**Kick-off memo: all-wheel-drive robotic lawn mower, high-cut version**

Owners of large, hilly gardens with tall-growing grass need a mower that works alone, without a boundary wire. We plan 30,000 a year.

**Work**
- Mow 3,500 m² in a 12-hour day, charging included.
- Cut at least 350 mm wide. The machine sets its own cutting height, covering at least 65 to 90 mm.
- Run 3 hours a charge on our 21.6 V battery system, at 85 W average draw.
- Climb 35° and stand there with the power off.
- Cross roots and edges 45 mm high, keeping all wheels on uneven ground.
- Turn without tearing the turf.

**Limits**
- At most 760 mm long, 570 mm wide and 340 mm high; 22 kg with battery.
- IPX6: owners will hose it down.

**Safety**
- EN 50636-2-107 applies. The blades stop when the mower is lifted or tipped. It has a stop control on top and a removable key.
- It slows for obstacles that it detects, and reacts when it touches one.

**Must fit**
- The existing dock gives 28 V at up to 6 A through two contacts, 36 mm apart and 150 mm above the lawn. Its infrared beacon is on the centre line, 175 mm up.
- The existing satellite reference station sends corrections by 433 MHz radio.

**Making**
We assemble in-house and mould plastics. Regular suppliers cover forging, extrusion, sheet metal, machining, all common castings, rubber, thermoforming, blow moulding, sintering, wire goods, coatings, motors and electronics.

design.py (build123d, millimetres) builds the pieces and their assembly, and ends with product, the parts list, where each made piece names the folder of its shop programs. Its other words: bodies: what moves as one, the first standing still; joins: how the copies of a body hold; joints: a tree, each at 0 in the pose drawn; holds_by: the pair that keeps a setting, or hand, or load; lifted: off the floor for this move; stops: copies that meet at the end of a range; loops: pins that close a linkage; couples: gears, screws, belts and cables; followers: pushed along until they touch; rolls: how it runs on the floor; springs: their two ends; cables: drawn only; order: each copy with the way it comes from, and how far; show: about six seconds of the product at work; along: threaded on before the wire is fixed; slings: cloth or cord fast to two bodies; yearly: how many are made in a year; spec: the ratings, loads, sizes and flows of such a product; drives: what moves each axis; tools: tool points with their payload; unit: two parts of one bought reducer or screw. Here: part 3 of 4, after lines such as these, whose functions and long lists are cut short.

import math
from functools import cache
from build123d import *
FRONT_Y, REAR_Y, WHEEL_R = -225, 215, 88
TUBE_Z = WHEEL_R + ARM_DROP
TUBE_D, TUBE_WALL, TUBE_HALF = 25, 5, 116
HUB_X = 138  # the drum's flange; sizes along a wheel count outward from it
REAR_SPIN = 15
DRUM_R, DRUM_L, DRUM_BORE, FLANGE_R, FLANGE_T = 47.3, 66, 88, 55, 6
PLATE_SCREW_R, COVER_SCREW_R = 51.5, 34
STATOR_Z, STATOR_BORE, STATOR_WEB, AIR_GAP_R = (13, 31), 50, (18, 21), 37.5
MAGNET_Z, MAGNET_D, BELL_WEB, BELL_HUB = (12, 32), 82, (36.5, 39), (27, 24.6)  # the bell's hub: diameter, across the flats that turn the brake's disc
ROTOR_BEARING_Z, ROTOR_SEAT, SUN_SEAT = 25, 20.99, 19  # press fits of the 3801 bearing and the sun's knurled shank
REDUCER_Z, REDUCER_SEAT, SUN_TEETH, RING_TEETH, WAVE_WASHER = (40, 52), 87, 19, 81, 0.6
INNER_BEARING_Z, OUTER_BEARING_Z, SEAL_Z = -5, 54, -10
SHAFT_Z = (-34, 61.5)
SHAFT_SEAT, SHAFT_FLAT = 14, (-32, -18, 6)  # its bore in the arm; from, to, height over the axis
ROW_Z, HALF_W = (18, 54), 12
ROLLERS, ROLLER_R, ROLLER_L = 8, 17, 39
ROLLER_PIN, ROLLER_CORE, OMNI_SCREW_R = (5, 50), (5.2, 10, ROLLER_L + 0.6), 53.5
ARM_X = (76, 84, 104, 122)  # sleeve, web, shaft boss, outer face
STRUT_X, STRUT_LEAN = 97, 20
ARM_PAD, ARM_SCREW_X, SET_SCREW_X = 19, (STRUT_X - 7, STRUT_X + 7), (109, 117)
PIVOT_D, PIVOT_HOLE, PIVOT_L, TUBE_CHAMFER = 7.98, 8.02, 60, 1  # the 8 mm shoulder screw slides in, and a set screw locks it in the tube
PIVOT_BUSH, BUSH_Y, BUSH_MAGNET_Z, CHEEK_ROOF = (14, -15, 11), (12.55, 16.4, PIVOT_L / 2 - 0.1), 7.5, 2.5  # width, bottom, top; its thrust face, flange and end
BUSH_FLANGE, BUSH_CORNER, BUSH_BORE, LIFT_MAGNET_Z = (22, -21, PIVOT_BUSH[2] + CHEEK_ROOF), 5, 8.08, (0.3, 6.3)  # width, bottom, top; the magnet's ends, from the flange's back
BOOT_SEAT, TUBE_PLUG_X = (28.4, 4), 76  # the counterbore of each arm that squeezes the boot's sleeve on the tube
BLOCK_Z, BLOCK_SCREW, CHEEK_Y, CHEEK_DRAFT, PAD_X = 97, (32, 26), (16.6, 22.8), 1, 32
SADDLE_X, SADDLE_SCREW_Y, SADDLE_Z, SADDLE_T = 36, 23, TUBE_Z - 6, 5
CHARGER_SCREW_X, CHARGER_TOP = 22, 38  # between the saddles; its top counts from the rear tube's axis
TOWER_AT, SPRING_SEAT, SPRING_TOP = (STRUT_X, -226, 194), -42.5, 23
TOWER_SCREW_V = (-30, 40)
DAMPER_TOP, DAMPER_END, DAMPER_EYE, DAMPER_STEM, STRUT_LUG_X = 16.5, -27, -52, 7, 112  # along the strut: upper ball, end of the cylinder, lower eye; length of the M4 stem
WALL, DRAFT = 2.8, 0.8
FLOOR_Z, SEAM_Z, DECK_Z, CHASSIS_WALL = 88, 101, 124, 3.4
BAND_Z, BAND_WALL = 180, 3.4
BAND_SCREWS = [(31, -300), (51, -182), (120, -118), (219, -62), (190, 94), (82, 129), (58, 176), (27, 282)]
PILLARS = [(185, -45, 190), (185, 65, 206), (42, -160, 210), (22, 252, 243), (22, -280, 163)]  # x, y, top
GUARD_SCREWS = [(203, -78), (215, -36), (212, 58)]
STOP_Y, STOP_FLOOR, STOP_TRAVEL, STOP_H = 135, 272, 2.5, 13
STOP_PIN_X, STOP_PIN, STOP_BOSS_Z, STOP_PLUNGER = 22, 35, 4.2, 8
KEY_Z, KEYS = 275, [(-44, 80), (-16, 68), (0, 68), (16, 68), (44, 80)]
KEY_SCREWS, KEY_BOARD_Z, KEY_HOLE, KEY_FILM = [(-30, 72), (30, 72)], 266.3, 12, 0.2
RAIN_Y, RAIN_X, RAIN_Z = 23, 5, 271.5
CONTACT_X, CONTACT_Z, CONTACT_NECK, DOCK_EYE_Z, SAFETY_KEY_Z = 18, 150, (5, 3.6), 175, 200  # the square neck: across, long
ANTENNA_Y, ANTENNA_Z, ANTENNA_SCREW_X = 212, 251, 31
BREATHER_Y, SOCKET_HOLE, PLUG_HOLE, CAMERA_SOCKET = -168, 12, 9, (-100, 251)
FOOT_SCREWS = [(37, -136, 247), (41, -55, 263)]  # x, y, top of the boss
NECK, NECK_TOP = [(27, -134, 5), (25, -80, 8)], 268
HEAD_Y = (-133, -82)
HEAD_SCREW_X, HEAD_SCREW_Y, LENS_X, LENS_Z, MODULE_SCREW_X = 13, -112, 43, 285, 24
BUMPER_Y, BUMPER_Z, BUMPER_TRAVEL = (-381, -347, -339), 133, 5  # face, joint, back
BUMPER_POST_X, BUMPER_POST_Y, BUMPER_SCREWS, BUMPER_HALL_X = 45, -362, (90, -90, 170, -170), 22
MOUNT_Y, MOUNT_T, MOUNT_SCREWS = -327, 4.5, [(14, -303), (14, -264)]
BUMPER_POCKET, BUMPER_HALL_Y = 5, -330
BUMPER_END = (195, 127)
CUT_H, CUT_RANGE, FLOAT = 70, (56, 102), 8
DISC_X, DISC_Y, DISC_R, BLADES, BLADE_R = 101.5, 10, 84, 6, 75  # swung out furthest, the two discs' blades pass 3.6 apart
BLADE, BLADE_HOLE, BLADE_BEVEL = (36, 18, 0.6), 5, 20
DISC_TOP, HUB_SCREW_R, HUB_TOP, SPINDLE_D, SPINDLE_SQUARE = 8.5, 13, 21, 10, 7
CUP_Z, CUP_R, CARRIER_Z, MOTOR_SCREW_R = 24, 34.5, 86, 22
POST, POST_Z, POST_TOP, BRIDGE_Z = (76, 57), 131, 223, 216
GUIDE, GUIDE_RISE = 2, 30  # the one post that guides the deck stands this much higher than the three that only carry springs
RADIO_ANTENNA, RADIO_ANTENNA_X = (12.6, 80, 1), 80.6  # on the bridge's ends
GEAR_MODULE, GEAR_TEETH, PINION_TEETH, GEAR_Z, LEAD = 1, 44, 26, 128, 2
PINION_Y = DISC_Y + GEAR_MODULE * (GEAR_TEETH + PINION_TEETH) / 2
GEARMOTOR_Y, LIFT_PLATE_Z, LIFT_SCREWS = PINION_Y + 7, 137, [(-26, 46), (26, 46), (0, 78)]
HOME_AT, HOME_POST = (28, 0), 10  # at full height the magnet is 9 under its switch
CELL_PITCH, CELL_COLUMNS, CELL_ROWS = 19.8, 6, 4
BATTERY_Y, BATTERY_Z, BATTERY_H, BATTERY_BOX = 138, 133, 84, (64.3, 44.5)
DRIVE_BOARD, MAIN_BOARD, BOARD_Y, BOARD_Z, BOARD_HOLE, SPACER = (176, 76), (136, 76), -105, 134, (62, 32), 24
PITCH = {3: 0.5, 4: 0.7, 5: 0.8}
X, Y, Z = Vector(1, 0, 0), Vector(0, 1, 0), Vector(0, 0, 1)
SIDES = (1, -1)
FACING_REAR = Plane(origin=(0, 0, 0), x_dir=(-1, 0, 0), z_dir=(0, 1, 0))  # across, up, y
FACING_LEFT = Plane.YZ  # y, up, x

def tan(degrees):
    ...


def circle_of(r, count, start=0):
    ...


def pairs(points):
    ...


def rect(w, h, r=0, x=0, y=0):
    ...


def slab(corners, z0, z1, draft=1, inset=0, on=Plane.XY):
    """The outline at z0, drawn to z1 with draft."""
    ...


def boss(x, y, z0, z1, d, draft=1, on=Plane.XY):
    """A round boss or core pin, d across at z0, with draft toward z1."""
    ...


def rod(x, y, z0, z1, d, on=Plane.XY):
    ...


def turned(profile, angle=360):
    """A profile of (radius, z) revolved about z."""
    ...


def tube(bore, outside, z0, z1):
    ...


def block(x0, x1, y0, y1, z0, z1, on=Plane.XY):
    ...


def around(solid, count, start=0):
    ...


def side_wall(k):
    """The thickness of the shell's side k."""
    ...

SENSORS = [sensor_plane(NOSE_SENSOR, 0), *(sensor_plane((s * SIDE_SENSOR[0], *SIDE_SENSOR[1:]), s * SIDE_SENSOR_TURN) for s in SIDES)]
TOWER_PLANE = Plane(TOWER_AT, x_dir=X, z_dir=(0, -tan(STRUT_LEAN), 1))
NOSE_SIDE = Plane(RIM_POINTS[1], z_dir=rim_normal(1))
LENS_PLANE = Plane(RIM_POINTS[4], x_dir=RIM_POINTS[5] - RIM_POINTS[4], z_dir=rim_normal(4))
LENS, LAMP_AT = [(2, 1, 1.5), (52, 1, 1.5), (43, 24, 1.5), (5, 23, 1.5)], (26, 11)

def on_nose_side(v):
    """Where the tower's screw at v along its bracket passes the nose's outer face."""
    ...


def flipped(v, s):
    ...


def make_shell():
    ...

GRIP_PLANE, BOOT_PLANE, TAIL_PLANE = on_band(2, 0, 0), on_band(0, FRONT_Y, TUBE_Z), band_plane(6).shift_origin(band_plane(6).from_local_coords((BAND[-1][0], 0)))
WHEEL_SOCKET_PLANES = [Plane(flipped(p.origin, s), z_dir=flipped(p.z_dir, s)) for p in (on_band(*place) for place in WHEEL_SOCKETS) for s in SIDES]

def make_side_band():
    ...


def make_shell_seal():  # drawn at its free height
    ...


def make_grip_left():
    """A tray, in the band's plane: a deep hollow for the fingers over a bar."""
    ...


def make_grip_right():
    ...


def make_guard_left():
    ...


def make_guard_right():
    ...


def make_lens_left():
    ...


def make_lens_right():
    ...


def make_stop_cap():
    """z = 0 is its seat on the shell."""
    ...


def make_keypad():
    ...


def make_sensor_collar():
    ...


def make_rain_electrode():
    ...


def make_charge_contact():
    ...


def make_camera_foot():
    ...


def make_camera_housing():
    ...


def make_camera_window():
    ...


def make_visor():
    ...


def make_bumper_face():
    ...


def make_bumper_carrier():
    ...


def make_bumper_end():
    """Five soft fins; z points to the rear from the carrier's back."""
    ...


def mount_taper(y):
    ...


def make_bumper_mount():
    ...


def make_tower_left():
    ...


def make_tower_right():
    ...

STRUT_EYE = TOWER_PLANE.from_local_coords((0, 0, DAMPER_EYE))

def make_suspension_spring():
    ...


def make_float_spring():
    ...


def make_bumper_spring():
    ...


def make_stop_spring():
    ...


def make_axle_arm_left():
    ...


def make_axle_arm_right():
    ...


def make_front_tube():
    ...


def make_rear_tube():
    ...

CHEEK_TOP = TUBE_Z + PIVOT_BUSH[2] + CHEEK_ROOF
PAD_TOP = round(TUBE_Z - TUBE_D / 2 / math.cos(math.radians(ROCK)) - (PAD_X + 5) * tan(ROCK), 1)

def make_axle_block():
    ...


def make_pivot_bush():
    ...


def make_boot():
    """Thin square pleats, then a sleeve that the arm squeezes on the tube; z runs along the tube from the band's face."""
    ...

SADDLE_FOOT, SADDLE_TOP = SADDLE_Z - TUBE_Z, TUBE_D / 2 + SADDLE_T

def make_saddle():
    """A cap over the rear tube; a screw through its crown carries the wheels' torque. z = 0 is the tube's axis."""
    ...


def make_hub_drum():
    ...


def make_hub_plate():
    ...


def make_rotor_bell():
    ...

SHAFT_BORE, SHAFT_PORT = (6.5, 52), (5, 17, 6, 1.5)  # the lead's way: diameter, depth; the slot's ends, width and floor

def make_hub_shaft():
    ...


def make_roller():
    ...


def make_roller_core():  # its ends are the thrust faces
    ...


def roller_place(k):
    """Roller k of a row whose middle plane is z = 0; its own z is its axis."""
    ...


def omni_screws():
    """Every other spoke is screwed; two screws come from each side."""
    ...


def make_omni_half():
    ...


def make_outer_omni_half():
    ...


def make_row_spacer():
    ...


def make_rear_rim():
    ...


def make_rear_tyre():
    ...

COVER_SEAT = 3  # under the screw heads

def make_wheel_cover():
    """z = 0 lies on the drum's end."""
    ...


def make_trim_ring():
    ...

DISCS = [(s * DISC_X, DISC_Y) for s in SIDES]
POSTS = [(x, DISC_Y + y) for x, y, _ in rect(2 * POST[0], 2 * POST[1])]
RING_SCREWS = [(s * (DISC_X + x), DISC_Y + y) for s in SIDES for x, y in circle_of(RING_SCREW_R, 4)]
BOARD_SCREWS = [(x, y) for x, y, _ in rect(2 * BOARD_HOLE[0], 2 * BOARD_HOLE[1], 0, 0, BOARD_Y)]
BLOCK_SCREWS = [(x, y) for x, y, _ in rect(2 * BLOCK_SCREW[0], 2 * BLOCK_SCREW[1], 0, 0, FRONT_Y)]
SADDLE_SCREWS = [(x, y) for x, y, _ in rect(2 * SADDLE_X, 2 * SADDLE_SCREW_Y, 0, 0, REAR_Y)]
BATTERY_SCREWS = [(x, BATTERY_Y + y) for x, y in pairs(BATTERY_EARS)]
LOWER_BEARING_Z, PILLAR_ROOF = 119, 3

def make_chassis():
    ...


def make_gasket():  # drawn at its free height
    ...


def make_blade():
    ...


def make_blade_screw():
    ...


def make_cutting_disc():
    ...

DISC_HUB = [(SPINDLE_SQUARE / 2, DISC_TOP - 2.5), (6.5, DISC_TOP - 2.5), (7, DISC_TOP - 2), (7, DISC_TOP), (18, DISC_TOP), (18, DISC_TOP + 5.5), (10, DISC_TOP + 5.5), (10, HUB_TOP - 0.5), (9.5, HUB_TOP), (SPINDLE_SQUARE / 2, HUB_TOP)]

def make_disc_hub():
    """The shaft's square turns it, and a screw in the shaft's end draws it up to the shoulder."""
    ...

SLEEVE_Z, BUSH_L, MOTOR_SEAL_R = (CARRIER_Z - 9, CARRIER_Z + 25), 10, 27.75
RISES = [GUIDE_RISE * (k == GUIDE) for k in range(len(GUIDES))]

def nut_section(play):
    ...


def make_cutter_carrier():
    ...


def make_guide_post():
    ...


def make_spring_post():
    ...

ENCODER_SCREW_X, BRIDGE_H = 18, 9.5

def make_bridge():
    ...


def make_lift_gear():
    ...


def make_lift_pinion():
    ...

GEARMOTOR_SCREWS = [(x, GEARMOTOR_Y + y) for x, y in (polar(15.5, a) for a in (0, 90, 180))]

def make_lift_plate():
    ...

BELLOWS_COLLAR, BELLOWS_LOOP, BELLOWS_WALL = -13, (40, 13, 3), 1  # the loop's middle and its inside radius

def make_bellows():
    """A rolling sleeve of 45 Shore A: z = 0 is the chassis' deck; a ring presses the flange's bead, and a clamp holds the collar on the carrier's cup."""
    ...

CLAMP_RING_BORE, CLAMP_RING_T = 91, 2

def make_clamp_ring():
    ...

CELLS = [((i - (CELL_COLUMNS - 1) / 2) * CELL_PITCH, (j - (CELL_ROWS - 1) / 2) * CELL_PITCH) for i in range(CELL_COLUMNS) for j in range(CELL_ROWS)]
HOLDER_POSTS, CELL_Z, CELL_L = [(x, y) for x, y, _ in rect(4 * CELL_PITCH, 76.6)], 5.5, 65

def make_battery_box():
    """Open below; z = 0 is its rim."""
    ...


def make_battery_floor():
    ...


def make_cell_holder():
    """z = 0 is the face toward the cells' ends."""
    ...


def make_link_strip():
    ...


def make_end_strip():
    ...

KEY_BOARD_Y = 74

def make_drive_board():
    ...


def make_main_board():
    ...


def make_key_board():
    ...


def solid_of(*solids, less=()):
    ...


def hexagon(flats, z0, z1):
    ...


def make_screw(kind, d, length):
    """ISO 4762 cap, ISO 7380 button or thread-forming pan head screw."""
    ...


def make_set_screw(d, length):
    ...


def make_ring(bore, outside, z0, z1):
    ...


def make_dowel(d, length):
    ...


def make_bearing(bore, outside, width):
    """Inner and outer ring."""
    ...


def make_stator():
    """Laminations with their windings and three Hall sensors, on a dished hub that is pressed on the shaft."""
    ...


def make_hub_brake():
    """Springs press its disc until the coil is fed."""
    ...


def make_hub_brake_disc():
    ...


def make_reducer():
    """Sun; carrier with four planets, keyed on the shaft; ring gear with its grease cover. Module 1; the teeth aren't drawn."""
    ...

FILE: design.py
def make_damper():
    """Stem, cylinder, and rod with the spring's collar and the eye, in the tower's plane."""
    ball = lambda z, d: Pos(0, 0, z) * Solid.make_sphere(d / 2)
    stem = solid_of(ball(DAMPER_TOP, 7), rod(0, 0, DAMPER_TOP, SPRING_TOP, 3.5), rod(0, 0, SPRING_TOP - 1, SPRING_TOP, 8), rod(0, 0, SPRING_TOP, SPRING_TOP + DAMPER_STEM, 4))
    cylinder = solid_of(turned([(2.03, DAMPER_END), (6, DAMPER_END), (7.5, DAMPER_END + 1.5), (7.5, DAMPER_END + 6), (6.5, DAMPER_END + 6), (6.5, DAMPER_TOP), (5, DAMPER_TOP + 2.2), (0, DAMPER_TOP + 2.2), (0, 10), (2.03, 10)]), less=[ball(DAMPER_TOP, 7.06)])
    collar = turned([(0, DAMPER_EYE + 4.5), (2.5, DAMPER_EYE + 4.5), (3, SPRING_SEAT - 2), (12.5, SPRING_SEAT - 1.5), (12.5, SPRING_SEAT), (9.7, SPRING_SEAT), (9.4, SPRING_SEAT + 1.4), (2, SPRING_SEAT + 1.4), (2, -4), (0, -4)])
    piston = solid_of(collar, rod(0, DAMPER_EYE, -2.2, 2.2, 11, FACING_LEFT), less=[ball(DAMPER_EYE, 8.06)])
    return stem, cylinder, piston


def make_damper_ball():
    """z runs along its tapped sleeve, from the eye to the arm's lug."""
    reach = STRUT_LUG_X - STRUT_X
    return solid_of(Solid.make_sphere(4), rod(0, 0, 0, reach, 5.6), rod(0, 0, reach - 2, reach, 8), less=[rod(0, 0, 3, reach + 1, 4)])


def make_pivot_pin():
    """ISO 7379; z = 0 is the face under its head."""
    return solid_of(rod(0, 0, 0, 5.5, 13), rod(0, 0, -PIVOT_L, 0, PIVOT_D), rod(0, 0, -PIVOT_L - 11, -PIVOT_L, 6), less=[hexagon(4, 2, 6)])


def make_lock_nut(d, flats, body, height):
    return solid_of(hexagon(flats, 0, body), boss(0, 0, body, height, flats - 0.4, 15), less=[rod(0, 0, -1, height + 1, d)])


def make_ring_lug():
    return solid_of(rod(0, 0, 0, 0.8, 8), block(-2, 2, 0, 9, 0, 0.8), rod(0, 2, 7, 14, 4, FACING_REAR), less=[rod(0, 0, -1, 2, 4.3)])


def make_cutting_motor():
    return solid_of(turned([(SPINDLE_D / 2 + 0.1, -2), (13, -2), (13, 0), (31, 0), (31, 53), (29, 55), (0, 55), (0, 30), (SPINDLE_D / 2 + 0.1, 30)]), less=[rod(x, y, -1, 8, 4) for x, y in circle_of(MOTOR_SCREW_R, 4, 45)])


SPINDLE_SHOULDER, SPINDLE_END = HUB_TOP - CUP_Z - 3, DISC_TOP - 2 - CUP_Z - 3  # from the motor's face; the end stops 0.5 short of the washer


def make_cutting_motor_shaft():
    return solid_of(rod(0, 0, SPINDLE_SHOULDER, 29.9, SPINDLE_D), slab(rect(SPINDLE_SQUARE, SPINDLE_SQUARE, 0.5), SPINDLE_END, SPINDLE_SHOULDER, 0), less=[rod(0, 0, SPINDLE_END - 1, SPINDLE_END + 11, 4)])


def make_lift_motor():
    """About its output shaft; the can stands off it."""
    off = GEARMOTOR_Y - PINION_Y
    return solid_of(rod(0, off, 0, 27, 37), rod(0, off, 27, 58, 33), rod(0, off, 58, 61, 10), rod(0, 0, -2, 0, 12), less=[rod(0, 0, -3, 10, 6.1), *(rod(x, y - PINION_Y, -1, 6, 3) for x, y in GEARMOTOR_SCREWS)])


def make_lift_motor_shaft():
    low = GEAR_Z - 3 - LIFT_PLATE_Z - 1.5
    return solid_of(rod(0, 0, low, 9.9, 6), less=[block(2.5, 4, -4, 4, low - 1, -3)])


NUT_Z = (-7, FLOAT + 6)  # from the flange's face; below it ends on the gear's hub, above on a sleeve
THREAD_END = CUT_RANGE[1] + CARRIER_Z + NUT_Z[1]


def make_lead_screw():
    """Tr10x2 with machined ends, at its height in the mower."""
    low, seat = LOWER_BEARING_Z, GEAR_Z + 7
    body = turned([(0, low), (3.5, low), (4, low + 0.5), (4, low + 7), (4.5, low + 7), (4.5, seat), (5, seat), (5, THREAD_END), (4, THREAD_END), (4, BRIDGE_Z + 16.5), (3.5, BRIDGE_Z + 17), (0, BRIDGE_Z + 17)])
    return solid_of(body, less=around(block(4, 6, -5, 5, low + 7, seat), 2))


def make_lead_nut():
    """z = 0 is the flange's face under the carrier; the clip's groove ends the float."""
    groove = 3 + FLOAT
    return solid_of(rod(0, 0, NUT_Z[0], -3, 14), rod(0, 0, -3, 0, 26), slab(nut_section(0), 0, NUT_Z[1], 0), less=[rod(0, 0, -8, 20, 10.1), tube(12, 30, groove, groove + 1.35)])


def make_e_clip():
    return solid_of(tube(12, 23, 0, 1.3), less=[block(-5.2, 5.2, 0, 13, -1, 2)])


def make_encoder():
    return solid_of(rod(0, 0, 0, 10, 28), slab(rect(2 * ENCODER_SCREW_X + 8, 8, 3.5), 0, 1.5, 0), less=[rod(0, 0, -1, 8.5, 14.4), *(rod(s * ENCODER_SCREW_X, 0, -1, 3, 3.2) for s in SIDES)])


def make_cell():
    return solid_of(turned([(0, 0), (8.8, 0), (9.2, 0.5), (9.2, 63.3), (8.8, 63.8), (3.3, 63.8), (3.3, CELL_L), (0, CELL_L)]))


def make_protection_board():
    switches = [block(x, x + 6, y, y + 5, 1.6, 2.6) for x in (18, 26, 34) for y in (4, 12)]
    return solid_of(slab(rect(112, 82, 8), 0, 1.6, 0), block(-20, -10, -5, 5, 1.6, 3), *switches, less=[rod(x, y, -1, 3, 3.2) for x, y in HOLDER_POSTS])


def make_charger():
    """Its case lies on the rear tube, which takes the heat to the arms; z = 0 is the tube's axis."""
    half = CHARGER_SCREW_X + 5
    return solid_of(block(-half, half, -16, 16, 6, SADDLE_TOP), block(-16, 16, -17, 17, SADDLE_TOP - 2, CHARGER_TOP),
                    less=[rod(0, -0.1, -half - 1, half + 1, TUBE_D + 0.2, FACING_LEFT), *(rod(s * CHARGER_SCREW_X, 0, 0, SADDLE_TOP + 1, 5.4) for s in SIDES)])


def make_stereo_module():
    """z looks ahead from the housing's posts."""
    barrels = [rod(s * LENS_X, 0, 1.6, 15, 12) for s in SIDES]
    return solid_of(slab(rect(100, 14, 3), 0, 1.6, 0), *barrels, block(-11, 11, -5, 3, 1.6, 14), less=[rod(s * MODULE_SCREW_X, 0, -1, 3, 3.2) for s in SIDES])


def make_push_switch():
    return solid_of(rod(0, 0, 0, 3, 15), rod(0, 0, -18, 0, 12), less=[rod(0, 0, -4, 5, 8.2)])


def make_shoulder_screw():
    """z = 0 is the step between the M4 thread above and the 5 mm shoulder."""
    return solid_of(rod(0, 0, 0, 5, 4), rod(0, 0, -STOP_PIN, 0, 5), rod(0, 0, -STOP_PIN - 4, -STOP_PIN, 8), less=[hexagon(2.5, -STOP_PIN - 5, -STOP_PIN - 1.5)])


def make_o_ring(bore, cord):
    return solid_of(Solid.make_torus((bore + cord) / 2, cord / 2))


SEAL_RIB, PLUG_STEM, WHEEL_PLUG_L = 0.7, 6.4, 12


def make_socket():
    """Its soft body seals in the wall, and is drawn over its ribs; z = 0 is its mouth."""
    return solid_of(rod(0, 0, -2, 0, 16), rod(0, 0, -14, -2, SOCKET_HOLE + 2 * SEAL_RIB), less=[rod(0, 0, -9, 1, PLUG_STEM)])


def make_plug(body, stem):
    return solid_of(rod(0, 0, 0, body, PLUG_HOLE + 2 * SEAL_RIB), rod(0, 0, -stem, 0, PLUG_STEM))


def make_dock_receiver():
    """z = 0 is the face that lies on the wall."""
    return solid_of(boss(0, 0, 0, 2, 16, 20), rod(0, 0, -12, 0, SOCKET_HOLE + 2 * SEAL_RIB))


def make_strip_antenna():
    width, length, t = RADIO_ANTENNA
    return solid_of(slab(rect(width, length, 1), 0, t, 0))


def make_oval_grommet():
    """Lines the hub shaft's slot."""
    start, end, width, _ = SHAFT_PORT
    oval = rect(width, end - start, width / 2 - 0.05, 0, (start + end) / 2)
    return solid_of(slab(oval, -9, -5.5, 0, -0.2, FACING_REAR), less=[slab(oval, -10, -5, 0, 0.8, FACING_REAR)])


def make_breather():
    return solid_of(turned([(0, -4), (7, -4), (8, -3), (8, 0), (5.2, 0), (5.2, CHASSIS_WALL + 0.1), (5.8, CHASSIS_WALL + 0.2), (4.6, 7), (0, 7)]))


def make_antenna():
    """z = 0 is the upper face of its ears."""
    return solid_of(boss(0, 0, -2, 8, 52, 12), slab(rect(2 * ANTENNA_SCREW_X + 9, 9, 4), -2, 0, 0), less=[rod(s * ANTENNA_SCREW_X, 0, -3, 1, 3.2) for s in SIDES])


def make_lamp():
    return solid_of(slab(rect(12, 10, 2), -4, 0, 0), rod(0, 0, 0, 2.4, 4.9))


def make_spacer():
    """M3, male below and female above."""
    return solid_of(hexagon(5.5, 0, SPACER), rod(0, 0, -6, 0, 3), less=[rod(0, 0, SPACER - 8, SPACER + 1, 3)])


# ---- Where the pieces stand
def facing(at, way):
    return Plane(Vector(at), z_dir=way).location


def other_side(plane):
    """The place of a mirrored piece."""
    return Plane(flipped(plane.origin, -1), x_dir=-flipped(plane.x_dir, -1), z_dir=flipped(plane.z_dir, -1)).location


def each_side(plane):
    return [plane.location, other_side(plane)]


def up(points, z):
    return [Pos(p[0], p[1], z) for p in points]


def down(points, z):
    return [Pos(p[0], p[1], z) * OVER for p in points]


OVER = Rot(180, 0, 0)
CORNERS = [(s, y) for y in (FRONT_Y, REAR_Y) for s in SIDES]
HUBS = [Plane((s * HUB_X, y, WHEEL_R), x_dir=Y * s, z_dir=X * s).location for s, y in CORNERS]
WHEELS = [hub * Rot(0, 0, s * REAR_SPIN * (y == REAR_Y)) for hub, (s, y) in zip(HUBS, CORNERS)]
ARMS = [Plane((0, y, TUBE_Z), x_dir=Y * s, z_dir=X * s).location for s, y in CORNERS]
ROWS = [wheel * Pos(0, 0, z) * Rot(0, 0, k * 180 / ROLLERS) for wheel in WHEELS[:2] for k, z in enumerate(ROW_Z)]
HALVES = [row * turn for row in ROWS for turn in (Rot(0, 0, 0), Rot(0, 0, 180 / ROLLERS + 45) * OVER * Rot(0, 0, -180 / ROLLERS - 45))]
ROLLER_PLACES = [row * roller_place(k) for row in ROWS for k in range(ROLLERS)]
SPINDLES = up(DISCS, CUT_H)
DISC_PLACES = [SPINDLES[0], SPINDLES[1] * Rot(0, 0, 180 / BLADES)]
BLADE_PIVOTS = [disc * Rot(0, 0, 360 / BLADES * k) * Pos(BLADE_R, 0, 0) for disc in DISC_PLACES for k in range(BLADES)]
DECK = Pos(0, DISC_Y, CUT_H)
LIFT_FACE = LIFT_PLATE_Z + 1.5
BATTERY = Pos(0, BATTERY_Y, BATTERY_Z)
CELL_TOP = CELL_Z + CELL_L
CELL_PLACES = [BATTERY * (Pos(x, y, CELL_TOP) * OVER if k // CELL_ROWS % 2 else Pos(x, y, CELL_Z)) for k, (x, y) in enumerate(CELLS)]
LINKS = [(-2, CELL_Z - 0.3), (0, CELL_Z - 0.3), (2, CELL_Z - 0.3), (-1, CELL_TOP), (1, CELL_TOP)]  # pitches from the middle, height
MAIN_Z = BOARD_Z + 1.6 + SPACER
STOP_SEAT = Pos(0, STOP_Y, STOP_FLOOR)
STOP_PINS = [STOP_SEAT * Pos(s * STOP_PIN_X, 0, 0) for s in SIDES]
ANTENNA_SCREWS = pairs([(ANTENNA_SCREW_X, ANTENNA_Y)])
BUMPER_SEAT, BUMPER_MOUTH = BUMPER_Y[2] - BUMPER_POCKET, MOUNT_Y - 1.35
MODULE = Plane((0, HEAD_Y[0] + 18, LENS_Z), x_dir=X, z_dir=-Y).location
on_tail = lambda x, z: TAIL_PLANE.location * Pos(-x, z)
CONTACTS = [on_tail(s * CONTACT_X, CONTACT_Z) for s in SIDES]
CONTACT_STACK = [BAND_WALL + z for z in (0, 0.8, 4, 4.8)]  # washer, nut, lug and lock nut, inward from the band's face
BUSHES = [Plane((0, FRONT_Y + s * BUSH_Y[1], TUBE_Z), x_dir=-X * s, z_dir=Y * s).location for s in SIDES]
LIFT_SWITCHES = [(0, FRONT_Y + s * sum(CHEEK_Y) / 2) for s in SIDES]
STRUTS = each_side(TOWER_PLANE)
WHEEL_MOUTHS = [p.offset(2) for p in WHEEL_SOCKET_PLANES]
on_bumper = lambda x, y, way: facing((x, y, BUMPER_Z), way)

if __name__ == "__main__":
    hub_drum, hub_plate, hub_shaft, stator = make_hub_drum(), make_hub_plate(), make_hub_shaft(), make_stator()
    omni_half, roller, roller_core, row_spacer = make_omni_half(), make_roller(), make_roller_core(), make_row_spacer()
    rear_rim, rear_tyre, wheel_cover, trim_ring = make_rear_rim(), make_rear_tyre(), make_wheel_cover(), make_trim_ring()
    blade, blade_screw, cutting_disc, disc_hub = make_blade(), make_blade_screw(), make_cutting_disc(), make_disc_hub()
    b6001, b6002, b3801, b608 = make_bearing(12, 28, 8), make_bearing(15, 32, 9), make_bearing(12, 21, 7), make_bearing(8, 22, 7)
    (sun, planet_carrier, ring_gear), (damper_stem, damper_cylinder, damper_rod) = make_reducer(), make_damper()
    inserts = {3: make_ring(3, 4, -6, 0), 4: make_ring(4, 5, -6, 0), 5: make_ring(5, 6, -7, 0)}
    screw = cache(make_screw)
    copies = lambda piece, places: [place * piece for place in places]
    assembly = Compound(children=[
        make_chassis(),  # Chassis-1
        Pos(0, 0, SEAM_Z - 5) * make_gasket(),  # Gasket-1
        Pos(0, BREATHER_Y, FLOOR_Z) * make_breather(),  # Breather-1
        make_side_band(),  # Side band-1
        *copies(screw("TAPPING", 4.2, 13), up(pairs(BAND_SCREWS), SEAM_Z + BAND_WALL)),  # Band screw
        GRIP_PLANE.location * make_grip_left(),  # Grip left-1
        other_side(GRIP_PLANE) * make_grip_right(),  # Grip right-1
        make_guard_left(),  # Guard left-1
        make_guard_right(),  # Guard right-1
        *copies(screw("TAPPING", 4.2, 16), down(pairs(GUARD_SCREWS), FLOOR_Z - 2.9)),  # Guard screw
        make_shell_seal(),  # Shell seal-1
        make_shell(),  # Shell-1
        *copies(screw("TAPPING", 4.2, 16), [Pos(x, y, top - PILLAR_ROOF) * OVER for x, y, top in pairs(PILLARS)]),  # Shell screw
        LENS_PLANE.location * make_lens_left(),  # Lens left-1
        other_side(LENS_PLANE) * make_lens_right(),  # Lens right-1
        *copies(make_lamp(), [p * Pos(s * LAMP_AT[0], LAMP_AT[1], -side_wall(4)) for s, p in zip(SIDES, each_side(LENS_PLANE))]),  # Side lamp
        *copies(make_sensor_collar(), [p.location for p in SENSORS]),  # Sensor collar
        *copies(solid_of(rod(0, 0, -10, 2.6, 15.5)), [p.location for p in SENSORS]),  # Ultrasonic head
        *copies(make_rain_electrode(), up(pairs([(RAIN_X, RAIN_Y)]), RAIN_Z)),  # Rain electrode
        Pos(0, 0, KEY_Z) * make_keypad(),  # Keypad-1
        Pos(0, KEY_BOARD_Y, KEY_BOARD_Z - 1.6) * make_key_board(),  # Key board-1
        *copies(screw("TAPPING", 2.9, 8), down(KEY_SCREWS, KEY_BOARD_Z - 1.6)),  # Key board screw
        STOP_SEAT * make_stop_cap(),  # Stop cap-1
        STOP_SEAT * make_push_switch(),  # Stop switch-1
        STOP_SEAT * solid_of(rod(0, 0, 0, STOP_PLUNGER, 8)),  # Stop switch plunger-1
        STOP_SEAT * solid_of(hexagon(15, -WALL - 2.5, -WALL), less=[rod(0, 0, -9, 0, 12)]),  # Stop switch nut-1
        *copies(make_o_ring(5, 1.5), [p * Pos(0, 0, -1.25) for p in STOP_PINS]),  # Stop O-ring
        *copies(make_ring(5.3, 15, 0, 1), STOP_PINS),  # Stop washer
        *copies(make_stop_spring(), [p * Pos(0, 0, 1) for p in STOP_PINS]),  # Stop spring
        *copies(inserts[4], [p * Pos(0, 0, STOP_BOSS_Z) * OVER for p in STOP_PINS]),  # Stop insert
        *copies(make_shoulder_screw(), [p * Pos(0, 0, STOP_BOSS_Z) for p in STOP_PINS]),  # Stop pin
        Pos(0, ANTENNA_Y, ANTENNA_Z) * make_antenna(),  # Satellite antenna-1
        *copies(screw("TAPPING", 2.9, 8), down(ANTENNA_SCREWS, ANTENNA_Z - 2)),  # Antenna screw
        *copies(make_ring(7.2, 12, 0, 1), CONTACTS),  # Contact seal
        *copies(make_charge_contact(), [p * Pos(0, 0, 0.8) for p in CONTACTS]),  # Charge contact
        *copies(make_ring(4.3, 9, 0, 0.8), [p * Pos(0, 0, -CONTACT_STACK[0]) * OVER for p in CONTACTS]),  # Contact washer
        *copies(solid_of(hexagon(7, 0, 3.2), less=[rod(0, 0, -1, 4, 4)]), [p * Pos(0, 0, -CONTACT_STACK[1]) * OVER for p in CONTACTS]),  # Contact nut
        *copies(make_ring_lug(), [p * Pos(0, 0, -CONTACT_STACK[2]) * Rot(0, 180, 0) for p in CONTACTS]),  # Contact lug
        *copies(make_lock_nut(4, 7, 3.2, 5), [p * Pos(0, 0, -CONTACT_STACK[3]) * OVER for p in CONTACTS]),  # Lug nut
        on_tail(0, DOCK_EYE_Z) * make_dock_receiver(),  # Docking receiver-1
        on_tail(0, SAFETY_KEY_Z) * solid_of(rod(0, 0, -22, 0, 16), rod(0, 0, 0, 2, 20), slab(rect(4, 16, 1.5), 2, 4, 0)),  # Safety key-1
        on_tail(0, SAFETY_KEY_Z) * solid_of(hexagon(19, -BAND_WALL - 3, -BAND_WALL), less=[rod(0, 0, -9, 0, 16)]),  # Safety key nut-1
        make_camera_foot(),  # Camera foot-1
        *copies(inserts[4], [Pos(x, y, top - 7.4) for x, y, top in pairs(FOOT_SCREWS)]),  # Foot insert
        *copies(screw("ISO7380", 4, 12), [Pos(x, y, top) for x, y, top in pairs(FOOT_SCREWS)]),  # Foot screw
        make_camera_housing(),  # Camera housing-1
        *copies(screw("ISO7380", 3, 8), down(pairs([(HEAD_SCREW_X, HEAD_SCREW_Y)]), NECK_TOP - 2.5)),  # Housing screw
        MODULE * make_stereo_module(),  # Stereo module-1
        *copies(screw("ISO7380", 3, 6), [MODULE * Pos(s * MODULE_SCREW_X, 0, 1.6) for s in SIDES]),  # Module screw
        Pos(0, CAMERA_SOCKET[0], NECK_TOP - 2) * make_plug(6.5, 22),  # Camera plug-1
        *copies(make_socket(), [Pos(0, *CAMERA_SOCKET), on_bumper(0, BUMPER_MOUTH, -Y)]),  # Socket
        make_camera_window(),  # Camera window-1
        make_visor(),  # Visor-1
        on_bumper(0, BUMPER_MOUTH - 0.3, -Y) * make_plug(4.5, 8),  # Bumper plug-1
        make_bumper_mount(),  # Bumper mount-1
        *copies(screw("TAPPING", 4.2, 16), [Pos(x, y, FLOOR_Z - MOUNT_T + mount_taper(y)) * OVER for x, y in pairs(MOUNT_SCREWS)]),  # Mount screw
        make_bumper_carrier(),  # Bumper carrier-1
        make_bumper_face(),  # Bumper face-1
        *copies(screw("TAPPING", 4.2, 16), [on_bumper(x, BUMPER_POST_Y + 2.5, Y) for x in BUMPER_SCREWS]),  # Bumper screw
        *copies(make_bumper_end(), [Plane((s * BUMPER_END[0], BUMPER_Y[2], BUMPER_END[1]), x_dir=X * s, z_dir=Y).location for s in SIDES]),  # Bumper end
        *copies(make_bumper_spring(), [on_bumper(s * BUMPER_POST_X, BUMPER_SEAT, Y) for s in SIDES]),  # Bumper spring
        *copies(make_ring(4.3, 12, 0, 1), [on_bumper(s * BUMPER_POST_X, BUMPER_POST_Y, -Y) for s in SIDES]),  # Bumper washer
        *copies(screw("TAPPING", 4.2, 16), [on_bumper(s * BUMPER_POST_X, BUMPER_POST_Y - 1, -Y) for s in SIDES]),  # Bumper post screw
        *copies(solid_of(rod(0, 0, 0, 2, 4)), [on_bumper(s * BUMPER_HALL_X, BUMPER_Y[2], -Y) for s in SIDES]),  # Bumper magnet
        DECK * Pos(*HOME_AT, CARRIER_Z + 2) * solid_of(rod(0, 0, 0, 4, 10)),  # Home magnet-1
        *copies(solid_of(block(-4, 4, -4, 4, 0, 3)), [*(on_bumper(s * BUMPER_HALL_X, BUMPER_HALL_Y, -Y) for s in SIDES), Pos(HOME_AT[0], DISC_Y, BRIDGE_Z - HOME_POST) * OVER]),  # Hall switch
        Pos(0, FRONT_Y, BLOCK_Z) * make_axle_block(),  # Axle block-1
        *copies(inserts[5], [*up(BLOCK_SCREWS, BLOCK_Z), *up(SADDLE_SCREWS, SADDLE_Z), *up(POSTS, POST_Z)]),  # Chassis insert
        *copies(screw("ISO4762", 5, 10), up(BLOCK_SCREWS, BLOCK_Z + 4)),  # Block screw
        *copies(make_pivot_bush(), BUSHES),  # Pivot bush
        *copies(solid_of(rod(0, 0, 0, LIFT_MAGNET_Z[1] - LIFT_MAGNET_Z[0], 4)), [p * Pos(0, BUSH_MAGNET_Z, LIFT_MAGNET_Z[0]) for p in BUSHES]),  # Lift magnet
        *copies(solid_of(block(-6, 6, -2.7, 2.7, 0, 3)), up(LIFT_SWITCHES, CHEEK_TOP)),  # Lift switch
        facing((0, FRONT_Y + PIVOT_L / 2, TUBE_Z), Y) * make_pivot_pin(),  # Pivot pin-1

        facing((0, FRONT_Y - PIVOT_L / 2, TUBE_Z), -Y) * make_lock_nut(6, 10, 5.2, 7),  # Pivot nut-1
        Pos(0, FRONT_Y, TUBE_Z + PIVOT_D / 2 + 10) * make_set_screw(5, 10),  # Pivot set screw-1
        *copies(solid_of(rod(0, 0, -3, 0, 10)), up(pairs([(PAD_X, FRONT_Y)]), PAD_TOP)),  # Stop pad
        Pos(0, FRONT_Y, TUBE_Z) * make_front_tube(),  # Front tube-1
        *copies(make_boot(), [Plane(flipped(BOOT_PLANE.origin, s), x_dir=Y, z_dir=X * s).location for s in SIDES]),  # Boot
        Pos(0, REAR_Y, TUBE_Z) * make_rear_tube(),  # Rear tube-1
        *copies(make_ring(24, 30, 0, 14), [facing((s * 60, REAR_Y, TUBE_Z), X * s) for s in SIDES]),  # Tube grommet
        *copies(make_saddle(), up(pairs([(SADDLE_X, REAR_Y)]), TUBE_Z)),  # Saddle
        *copies(screw("ISO4762", 5, 12), up(SADDLE_SCREWS, SADDLE_Z + SADDLE_T)),  # Saddle screw
        *copies(screw("ISO4762", 5, 10), up(pairs([(SADDLE_X, REAR_Y)]), TUBE_Z + TUBE_D / 2 + SADDLE_T)),  # Crown screw
        Pos(0, REAR_Y, TUBE_Z) * make_charger(),  # Charger-1
        *copies(screw("ISO4762", 5, 10), up(pairs([(CHARGER_SCREW_X, REAR_Y)]), TUBE_Z + SADDLE_TOP)),  # Charger screw
        *copies(solid_of(rod(0, 0, 0, 8, TUBE_D - 2 * TUBE_WALL + 0.6)), [p * Pos(0, 0, TUBE_PLUG_X) for p in ARMS]),  # Tube plug
        *copies(make_axle_arm_left(), ARMS[::2]),  # Axle arm left
        *copies(make_axle_arm_right(), ARMS[1::2]),  # Axle arm right
        *copies(screw("ISO4762", 5, 12), [facing((s * x, FRONT_Y + ARM_PAD, TUBE_Z), Y) for s in SIDES for x in ARM_SCREW_X]),  # Front arm screw
        *copies(screw("ISO4762", 5, 12), [facing((s * x, REAR_Y + ARM_PAD, TUBE_Z), Y) for s in SIDES for x in ARM_SCREW_X]),  # Rear arm screw
        *copies(make_set_screw(5, 10), [Pos(s * x, y, WHEEL_R - SHAFT_FLAT[2] - 10) * OVER for s, y in CORNERS for x in SET_SCREW_X]),  # Shaft screw
        *copies(make_suspension_spring(), [p * Pos(0, 0, SPRING_SEAT) for p in STRUTS]),  # Suspension spring
        *copies(damper_stem, STRUTS),  # Damper stem
        *copies(damper_cylinder, STRUTS),  # Damper cylinder
        *copies(damper_rod, STRUTS),  # Damper rod
        *copies(make_damper_ball(), [facing(flipped(STRUT_EYE, s), X * s) for s in SIDES]),  # Damper ball
        *copies(screw("ISO7380", 4, 20), [facing((s * ARM_X[3], STRUT_EYE.Y, STRUT_EYE.Z), X * s) for s in SIDES]),  # Strut screw
        *copies(make_socket(), [p.location for p in WHEEL_MOUTHS]),  # Wheel socket
        *copies(make_plug(WHEEL_PLUG_L, 8), [p.location for p in WHEEL_MOUTHS]),  # Wheel plug
        TOWER_PLANE.location * make_tower_left(),  # Tower left-1
        other_side(TOWER_PLANE) * make_tower_right(),  # Tower right-1
        *copies(screw("ISO7380", 4, 8), [facing(flipped(on_nose_side(v) - NOSE_SIDE.z_dir * (side_wall(1) + 0.06), s), -flipped(NOSE_SIDE.z_dir, s)) for s in SIDES for v in TOWER_SCREW_V]),  # Tower screw
        *copies(hub_shaft, HUBS),  # Hub shaft
        *copies(solid_of(tube(4.3, 10, -2, 0), tube(4.3, SHAFT_BORE[0] + 0.3, 0, 6)), [p * Pos(0, 0, SHAFT_Z[0]) for p in HUBS]),  # Shaft grommet
        *copies(make_oval_grommet(), HUBS),  # Port grommet
        *copies(stator, HUBS),  # Hub stator
        *copies(make_hub_brake(), HUBS),  # Hub brake
        *copies(make_hub_brake_disc(), HUBS),  # Hub brake disc
        *copies(make_rotor_bell(), HUBS),  # Rotor bell
        *copies(make_ring(2 * AIR_GAP_R + 1, MAGNET_D - 0.06, *MAGNET_Z), HUBS),  # Hub magnet ring
        *copies(b3801[0], [p * Pos(0, 0, ROTOR_BEARING_Z) for p in HUBS]),  # Rotor bearing inner
        *copies(b3801[1], [p * Pos(0, 0, ROTOR_BEARING_Z) for p in HUBS]),  # Rotor bearing outer
        *copies(sun, HUBS),  # Reducer sun
        *copies(planet_carrier, HUBS),  # Reducer carrier
        *copies(ring_gear, WHEELS),  # Reducer ring
        *copies(make_ring(12.2, 17, -WAVE_WASHER, 0), [p * Pos(0, 0, OUTER_BEARING_Z) for p in HUBS]),  # Wave washer
        *copies(hub_drum, WHEELS),  # Hub drum
        *copies(hub_plate, WHEELS),  # Hub plate
        *copies(b6002[0], [p * Pos(0, 0, INNER_BEARING_Z) for p in HUBS]),  # Inboard bearing inner
        *copies(b6002[1], [p * Pos(0, 0, INNER_BEARING_Z) for p in WHEELS]),  # Inboard bearing outer
        *copies(b6001[0], [p * Pos(0, 0, OUTER_BEARING_Z) for p in HUBS]),  # Outboard bearing inner
        *copies(b6001[1], [p * Pos(0, 0, OUTER_BEARING_Z) for p in WHEELS]),  # Outboard bearing outer
        *copies(make_ring(15, 26, SEAL_Z, SEAL_Z + 4), WHEELS),  # Lip seal
        *copies(make_o_ring(91.4, 1.5), [p * Pos(0, 0, -0.55) for p in WHEELS]),  # Hub O-ring
        *copies(screw("ISO7380", 3, 8), [p * q for p in WHEELS for q in down(circle_of(PLATE_SCREW_R, 6, 30), -3.5)]),  # Plate screw
        *copies(omni_half, HALVES[:2] + HALVES[4:6]),  # Omni half
        *copies(make_outer_omni_half(), HALVES[2:4] + HALVES[6:]),  # Outer omni half
        *copies(screw("TAPPING", 2.9, 19), [p * q for p in HALVES for q in up(omni_screws()[::2], HALF_W - 2.8)]),  # Omni screw
        *copies(row_spacer, [p * Pos(0, 0, ROW_Z[0] + HALF_W) for p in WHEELS[:2]]),  # Row spacer
        *copies(roller, ROLLER_PLACES),  # Roller
        *copies(roller_core, ROLLER_PLACES),  # Roller core
        *copies(make_dowel(*ROLLER_PIN), [p * Pos(0, 0, -ROLLER_PIN[1] / 2) for p in ROLLER_PLACES]),  # Roller pin
        *copies(rear_rim, WHEELS[2:]),  # Rear rim
        *copies(rear_tyre, WHEELS[2:]),  # Rear tyre
        *copies(wheel_cover, [p * Pos(0, 0, DRUM_L) for p in WHEELS]),  # Wheel cover
        *copies(trim_ring, [p * Pos(0, 0, DRUM_L + 8) for p in WHEELS]),  # Trim ring
        *copies(screw("ISO7380", 4, 8), [p * q for p in WHEELS for q in up(circle_of(COVER_SCREW_R, 6), DRUM_L + COVER_SEAT)]),  # Cover screw
        *copies(make_bellows(), up(DISCS, DECK_Z)),  # Bellows
        *copies(make_ring(72.4, 73.6, 0, 5), up(DISCS, DECK_Z + BELLOWS_COLLAR)),  # Bellows clamp
        *copies(make_clamp_ring(), up(DISCS, DECK_Z + 2)),  # Clamp ring
        *copies(screw("TAPPING", 2.9, 8), up(RING_SCREWS, DECK_Z + 2 + CLAMP_RING_T)),  # Ring screw
        Pos(*POSTS[GUIDE], POST_Z) * make_guide_post(),  # Guide post-1
        *copies(make_spring_post(), up(POSTS[:GUIDE] + POSTS[GUIDE + 1:], POST_Z)),  # Spring post
        DECK * make_cutter_carrier(),  # Cutter carrier-1
        *copies(make_ring(8.05, 10, 0, BUSH_L), [*up(POSTS, CUT_H + SLEEVE_Z[0]), *(Pos(*p, CUT_H + SLEEVE_Z[1] + rise - BUSH_L) for p, rise in zip(POSTS, RISES))]),  # Guide bush
        *copies(make_float_spring(), up(POSTS, CUT_H + CARRIER_Z + 3)),  # Float spring
        Pos(0, DISC_Y, BRIDGE_Z) * make_bridge(),  # Bridge-1
        *copies(screw("ISO7380", 4, 10), [Pos(*p, BRIDGE_Z + BRIDGE_H + rise) for p, rise in zip(POSTS, RISES)]),  # Bridge screw
        Pos(RADIO_ANTENNA_X, DISC_Y, BRIDGE_Z + BRIDGE_H) * make_strip_antenna(),  # Radio antenna-1
        Pos(-RADIO_ANTENNA_X, DISC_Y, BRIDGE_Z + BRIDGE_H) * make_strip_antenna(),  # Wi-Fi antenna-1
        *copies(b608[0], [Pos(0, DISC_Y, z) for z in (LOWER_BEARING_Z, BRIDGE_Z)]),  # Lift bearing inner
        *copies(b608[1], [Pos(0, DISC_Y, z) for z in (LOWER_BEARING_Z, BRIDGE_Z)]),  # Lift bearing outer
        *copies(make_ring(21.6, 26, 0, 7), [Pos(0, DISC_Y, z) for z in (LOWER_BEARING_Z, BRIDGE_Z)]),  # Bearing sleeve
        Pos(0, DISC_Y, 0) * make_lead_screw(),  # Lead screw-1
        Pos(0, DISC_Y, 0) * make_ring(8.1, 12, THREAD_END, BRIDGE_Z),  # Stop sleeve-1
        DECK * Pos(0, 0, CARRIER_Z) * make_lead_nut(),  # Lead nut-1
        DECK * Pos(0, 0, CARRIER_Z + 3 + FLOAT) * Rot(0, 0, 90) * make_e_clip(),  # Nut clip-1
        Pos(0, DISC_Y, GEAR_Z) * make_lift_gear(),  # Lift gear-1
        Pos(0, PINION_Y, GEAR_Z) * make_lift_pinion(),  # Lift pinion-1
        Pos(0, 0, LIFT_PLATE_Z) * make_lift_plate(),  # Lift plate-1
        *copies(screw("TAPPING", 4.2, 13), up(LIFT_SCREWS, LIFT_FACE)),  # Lift plate screw
        Pos(0, PINION_Y, LIFT_FACE) * make_lift_motor(),  # Lift motor-1
        Pos(0, PINION_Y, LIFT_FACE) * make_lift_motor_shaft(),  # Lift motor shaft-1
        *copies(screw("ISO7380", 3, 6), down(GEARMOTOR_SCREWS, LIFT_PLATE_Z)),  # Lift motor screw
        Pos(0, DISC_Y, BRIDGE_Z + BRIDGE_H) * make_encoder(),  # Lift encoder-1
        Pos(0, DISC_Y, BRIDGE_Z + BRIDGE_H) * make_ring(8.05, 14, 1, 7),  # Lift encoder hub-1
        *copies(screw("TAPPING", 2.9, 8), up(pairs([(ENCODER_SCREW_X, DISC_Y)]), BRIDGE_Z + BRIDGE_H + 1.5)),  # Encoder screw
        *copies(make_o_ring(2 * MOTOR_SEAL_R - 1.5, 1.5), [p * Pos(0, 0, CUP_Z + 2.45) for p in SPINDLES]),  # Motor O-ring
        *copies(make_cutting_motor(), [p * Pos(0, 0, CUP_Z + 3) for p in SPINDLES]),  # Cutting motor
        *copies(make_cutting_motor_shaft(), [p * Pos(0, 0, CUP_Z + 3) for p in DISC_PLACES]),  # Cutting motor shaft
        *copies(screw("ISO7380", 4, 10), [p * q for p in SPINDLES for q in down(circle_of(MOTOR_SCREW_R, 4, 45), CUP_Z)]),  # Motor screw
        *copies(disc_hub, DISC_PLACES),  # Disc hub
        *copies(make_ring(4.3, 12, -1, 0), [p * Pos(0, 0, DISC_HUB[0][1]) for p in DISC_PLACES]),  # Spindle washer
        *copies(screw("ISO7380", 4, 10), [p * Pos(0, 0, DISC_HUB[0][1] - 1) * OVER for p in DISC_PLACES]),  # Spindle screw
        *copies(cutting_disc, DISC_PLACES),  # Cutting disc
        *copies(screw("ISO7380", 4, 8), [p * q for p in DISC_PLACES for q in down(circle_of(HUB_SCREW_R, 3, 60), DISC_TOP - 2.5)]),  # Disc screw
        *copies(inserts[4], [p * Pos(0, 0, 1.2) * OVER for p in BLADE_PIVOTS]),  # Blade insert
        *copies(blade, [p * Pos(BLADE_HOLE, 0, 0) for p in BLADE_PIVOTS]),  # Blade
        *copies(blade_screw, [p * OVER for p in BLADE_PIVOTS]),  # Blade screw
        BATTERY * make_battery_box(),  # Battery box-1
        *copies(screw("TAPPING", 4.2, 13), up(BATTERY_SCREWS, BATTERY_Z + 3)),  # Battery screw
        BATTERY * make_battery_floor(),  # Battery floor-1
        *copies(make_cell(), CELL_PLACES),  # Cell
        *copies(make_cell_holder(), [BATTERY * Pos(0, 0, CELL_Z + 0.5) * OVER, BATTERY * Pos(0, 0, CELL_TOP - 0.5)]),  # Cell holder
        *copies(make_link_strip(), [BATTERY * Pos(i * CELL_PITCH, 0, z) for i, z in LINKS]),  # Link strip
        *copies(make_end_strip(), [BATTERY * Pos(s * 2.5 * CELL_PITCH, 0, CELL_TOP) for s in SIDES]),  # End strip
        BATTERY * Pos(0, 0, CELL_TOP + 3.5) * make_protection_board(),  # Protection board-1
        *copies(screw("TAPPING", 2.9, 8), [BATTERY * q for q in up(HOLDER_POSTS, CELL_TOP + 5.1)]),  # Protection board screw
        *copies(inserts[3], up(BOARD_SCREWS, BOARD_Z)),  # Board insert
        Pos(0, BOARD_Y, BOARD_Z) * make_drive_board(),  # Drive board-1
        *copies(make_spacer(), up(BOARD_SCREWS, BOARD_Z + 1.6)),  # Board spacer
        Pos(0, BOARD_Y, MAIN_Z) * make_main_board(),  # Main board-1
        *copies(screw("ISO7380", 3, 6), up(BOARD_SCREWS, MAIN_Z + 1.6)),  # Board screw
    ])


# ---- The product
def of(piece, count=1, index=0):
    """The names of the index-th set of count copies."""
    return [f"{piece}-{index * count + k + 1}" for k in range(count)]


def sets(index, **counts):
    return [name for piece, count in counts.items() for name in of(piece.replace("_", " "), count, index)]


def xyz(v):
    return [round(c, 4) for c in (v.position if isinstance(v, Location) else Vector(v))]


def way_of(place):
    return place.z_axis.direction


def put(names, way, travel):
    return {"put": [names] if isinstance(names, str) else names, "from": xyz(Vector(way)), "travel": travel}


def group(name, steps, way, travel):
    return [{"group": name, "steps": steps}, put("@" + name, way, travel)]


def first(*names):
    return {"put": list(names)}


def made(material, finish, *names, **more):
    return {name: {"folder": name.lower().replace(" ", "_"), "material": material, "finish": finish, **more} for name in names}


def bought(what, *names, **more):
    return {name: {"bought": what, **more} for name in names}


def thread(male, d, start, end, pitch=None):
    return {"male": male, "d": d, "pitch": pitch or PITCH[d], "from": list(start), "to": list(end)}


def cable(d, finish, *stretches):
    """Stretches of (body, corners). Corners are bent to 3.3 d; from one body to the next the cable hangs in a free loop."""
    stops = [(body, Vector(p)) for body, points in stretches for p in points]
    ways = [(b - a).normalized() for (_, a), (_, b) in zip(stops, stops[1:])]
    through = [(*stops[0], ways[0])]
    for k, (body, p) in enumerate(stops[1:-1], 1):
        reach = 3.3 * d * tan(ways[k - 1].get_angle(ways[k]) / 2)
        if stops[k - 1][0] == body:
            through.append((body, p - ways[k - 1] * reach, ways[k - 1]))
        if stops[k + 1][0] == body:
            through.append((body, p + ways[k] * reach, ways[k]))
    return {"d": d, "finish": finish, "through": [[body, xyz(p), xyz(way)] for body, p, way in (*through, (*stops[-1], ways[-1]))]}


WHEEL_NAMES = ["front left wheel", "front right wheel", "rear left wheel", "rear right wheel"]
DISC_NAMES = ["left disc", "right disc"]
ARM_NAMES = ["Axle arm left-1", "Axle arm right-1", "Axle arm left-2", "Axle arm right-2"]
HAND = ["left", "right"]
BLACK, WHITE, GREY, STEEL = "#1c1c1e plastic", "white plastic", "#77797c paint", "stainless steel"


def wheel_steps(w):
    out = X * CORNERS[w][0]
    one = lambda piece: f"{piece}-{w + 1}"
    bearing = lambda place: [one(f"{place} bearing inner"), one(f"{place} bearing outer")]
    steps = [first(one("Hub shaft")), put(one("Port grommet"), -Z, 8), put(one("Hub stator"), out, 60), put([one("Hub brake"), one("Hub brake disc")], out, 45)]
    steps += group(f"plate {w + 1}", [first(one("Hub plate")), put(one("Lip seal"), out, 20), put(bearing("Inboard"), out, 15), put(one("Hub O-ring"), out, 10)], -out, 45)
    steps += group(f"rotor {w + 1}", [first(one("Rotor bell")), put(one("Reducer sun"), out, 10), put(bearing("Rotor"), -out, 25), put(one("Hub magnet ring"), -out, 25)], out, 55)
    steps += group(f"drum {w + 1}", [first(one("Hub drum")), put(bearing("Outboard"), -out, 70), put(one("Wave washer"), -out, 60), put([one("Reducer ring"), one("Reducer carrier")], -out, 60)], out, 70)
    steps += [put(of("Plate screw", 6, w), -out, 12), put(one("Shaft grommet"), -out, 10)]
    for row in (2 * w, 2 * w + 1) if w < 2 else ():
        rollers, halves = [], of("Outer omni half" if row % 2 else "Omni half", 2, w)
        for k in range(row * ROLLERS, (row + 1) * ROLLERS):
            along = way_of(ROLLER_PLACES[k])
            rollers += group(f"roller {k + 1}", [first(f"Roller core-{k + 1}"), put(f"Roller-{k + 1}", along, 45), put(f"Roller pin-{k + 1}", along, 50)], out, 25)
        screws = [put(of("Omni screw", 2, 2 * row), out, 25), put(of("Omni screw", 2, 2 * row + 1), -out, 25)]
        steps += group(f"row {row + 1}", [first(halves[1]), *rollers, put(halves[0], out, 25), *screws], out, 80)
        steps += [put(one("Row spacer"), out, 45)] * (row % 2 == 0)
    if w >= 2:
        steps += [put(f"Rear rim-{w - 1}", out, 70), put(f"Rear tyre-{w - 1}", out, 70)]
    steps += [put(one("Wheel cover"), out, 15), put(one("Trim ring"), out, 10), put(of("Cover screw", 6, w), out, 20)]
    return [*group(WHEEL_NAMES[w], steps, out, 30), put(of("Shaft screw", 2, w), -Z, 15), put(one("Wheel plug"), WHEEL_MOUTHS[w].z_dir, 12)]


def disc_steps(k):
    blades = [put(of("Blade insert", BLADES, k), -Z, 10), put(of("Blade", BLADES, k), -Z, 5), put(of("Blade screw", BLADES, k), -Z, 12)]
    return [*group(DISC_NAMES[k], [first(f"Cutting disc-{k + 1}"), *blades], -Z, 20), put(of("Disc screw", 3, k), -Z, 12)]


SHELL_STEPS = [
    first("Shell-1"),
    *(put(f"{piece}-{k + 1}", p.z_dir, 25) for piece in ("Sensor collar", "Ultrasonic head") for k, p in enumerate(SENSORS)),
    put(of("Rain electrode", 2), Z, 15), put(of("Foot insert", 4), Z, 20), put("Key board-1", -Z, 120), put(of("Key board screw", 2), -Z, 15), put("Keypad-1", Z, 5),
    put(["Stop switch-1", "Stop switch plunger-1"], Z, 35), put("Stop switch nut-1", -Z, 25), put(of("Stop O-ring", 2), Z, 10), put(of("Stop washer", 2), Z, 10), put(of("Stop spring", 2), Z, 15),
    *group("stop cap", [first("Stop cap-1"), put(of("Stop insert", 2), -Z, 10)], Z, 20), put(of("Stop pin", 2), -Z, 45),
    put("Socket-1", Z, 20), put("Satellite antenna-1", -Z, 30), put(of("Antenna screw", 2), -Z, 12),
    *(step for k, s in enumerate(SIDES) for step in (
        put(f"Side lamp-{k + 1}", -flipped(LENS_PLANE.z_dir, s), 12), put(f"Lens {HAND[k]}-1", flipped(LENS_PLANE.z_dir, s), 10),
        put(f"Tower {HAND[k]}-1", flipped(NOSE_SIDE.z_dir, s), 10), put(of("Tower screw", 2, k), -flipped(NOSE_SIDE.z_dir, s), 12),
        put(f"Suspension spring-{k + 1}", -TOWER_PLANE.z_dir, 45), put(sets(k, Damper_stem=1, Damper_cylinder=1, Damper_rod=1, Damper_ball=1), -TOWER_PLANE.z_dir, 75))),
    put("Shell seal-1", -Z, 30)]
CAMERA_STEPS = [first("Camera housing-1"), put("Stereo module-1", -Y, 25), put(of("Module screw", 2), -Y, 25), put("Camera window-1", -Y, 10), put("Visor-1", Z, 15), put("Camera plug-1", -Z, 10), put("Camera foot-1", -Z, 30), put(of("Housing screw", 2), -Z, 35)]
BUMPER_STEPS = [
    first("Bumper mount-1"), put([*of("Hall switch", 2), "Bumper plug-1"], -Y, 15), put(of("Bumper spring", 2), -Y, 35),
    *group("bumper carrier", [first("Bumper carrier-1"), put([*of("Bumper magnet", 2), *of("Bumper end", 2)], Y, 10)], -Y, 30),
    put(of("Bumper washer", 2), -Y, 10), put(of("Bumper post screw", 2), -Y, 20), put("Bumper face-1", -Y, 30), put(of("Bumper screw", 4), Y, 35)]
PACK_STEPS = [first("Cell holder-1"), put(of("Cell", 24), Z, 12), put("Cell holder-2", Z, 12), put(of("Link strip", 3), -Z, 8), put(["Link strip-4", "Link strip-5", *of("End strip", 2)], Z, 8), put("Protection board-1", Z, 5), put(of("Protection board screw", 4), Z, 10)]
DECK_STEPS = [
    first("Cutter carrier-1"), put(of("Guide bush", 4), -Z, 15), put([*of("Guide bush", 4, 1), "Home magnet-1"], Z, 55), put(of("Motor O-ring", 2), Z, 75), put([*of("Cutting motor", 2), *of("Cutting motor shaft", 2)], Z, 100), put(of("Motor screw", 8), -Z, 15),
    put(of("Disc hub", 2), -Z, 25), put(of("Spindle washer", 2), -Z, 5), put(of("Spindle screw", 2), -Z, 12),
    put("Lead nut-1", -Z, 20), put("Nut clip-1", X, 20),
    # Each 608 is pressed on its 8 k5 journal by the inner ring, with the screw's other end on the anvil; the outer rings go into their rubber sleeves later, wetted with fitting emulsion
    *group("lift screw", [first("Lead screw-1"), put("Lift gear-1", -Z, 20), put(["Lift bearing inner-1", "Lift bearing outer-1"], -Z, 12)], -Z, 85),
    put("Stop sleeve-1", Z, 35), put(["Lift bearing inner-2", "Lift bearing outer-2"], Z, 20)]
AXLE_BLOCK_STEPS = [
    first("Axle block-1"), *(step for k, s in enumerate(SIDES) for step in group(f"bush {k + 1}", [first(f"Pivot bush-{k + 1}"), put(f"Lift magnet-{k + 1}", Y * s, 14)], -Y * s, 14)),
    put([*of("Stop pad", 2), *of("Lift switch", 2)], Z, 10)]
BAND_STEPS = [
    first("Side band-1"), put("Grip left-1", -X, 10), put("Grip right-1", X, 10), put(of("Contact seal", 2), TAIL_PLANE.z_dir, 5), put([*of("Charge contact", 2), "Docking receiver-1", "Safety key-1"], TAIL_PLANE.z_dir, 30),
    put([*of("Contact washer", 2), "Safety key nut-1"], -TAIL_PLANE.z_dir, 25), *(put(of(piece, 2), -TAIL_PLANE.z_dir, 15) for piece in ("Contact nut", "Contact lug", "Lug nut"))]
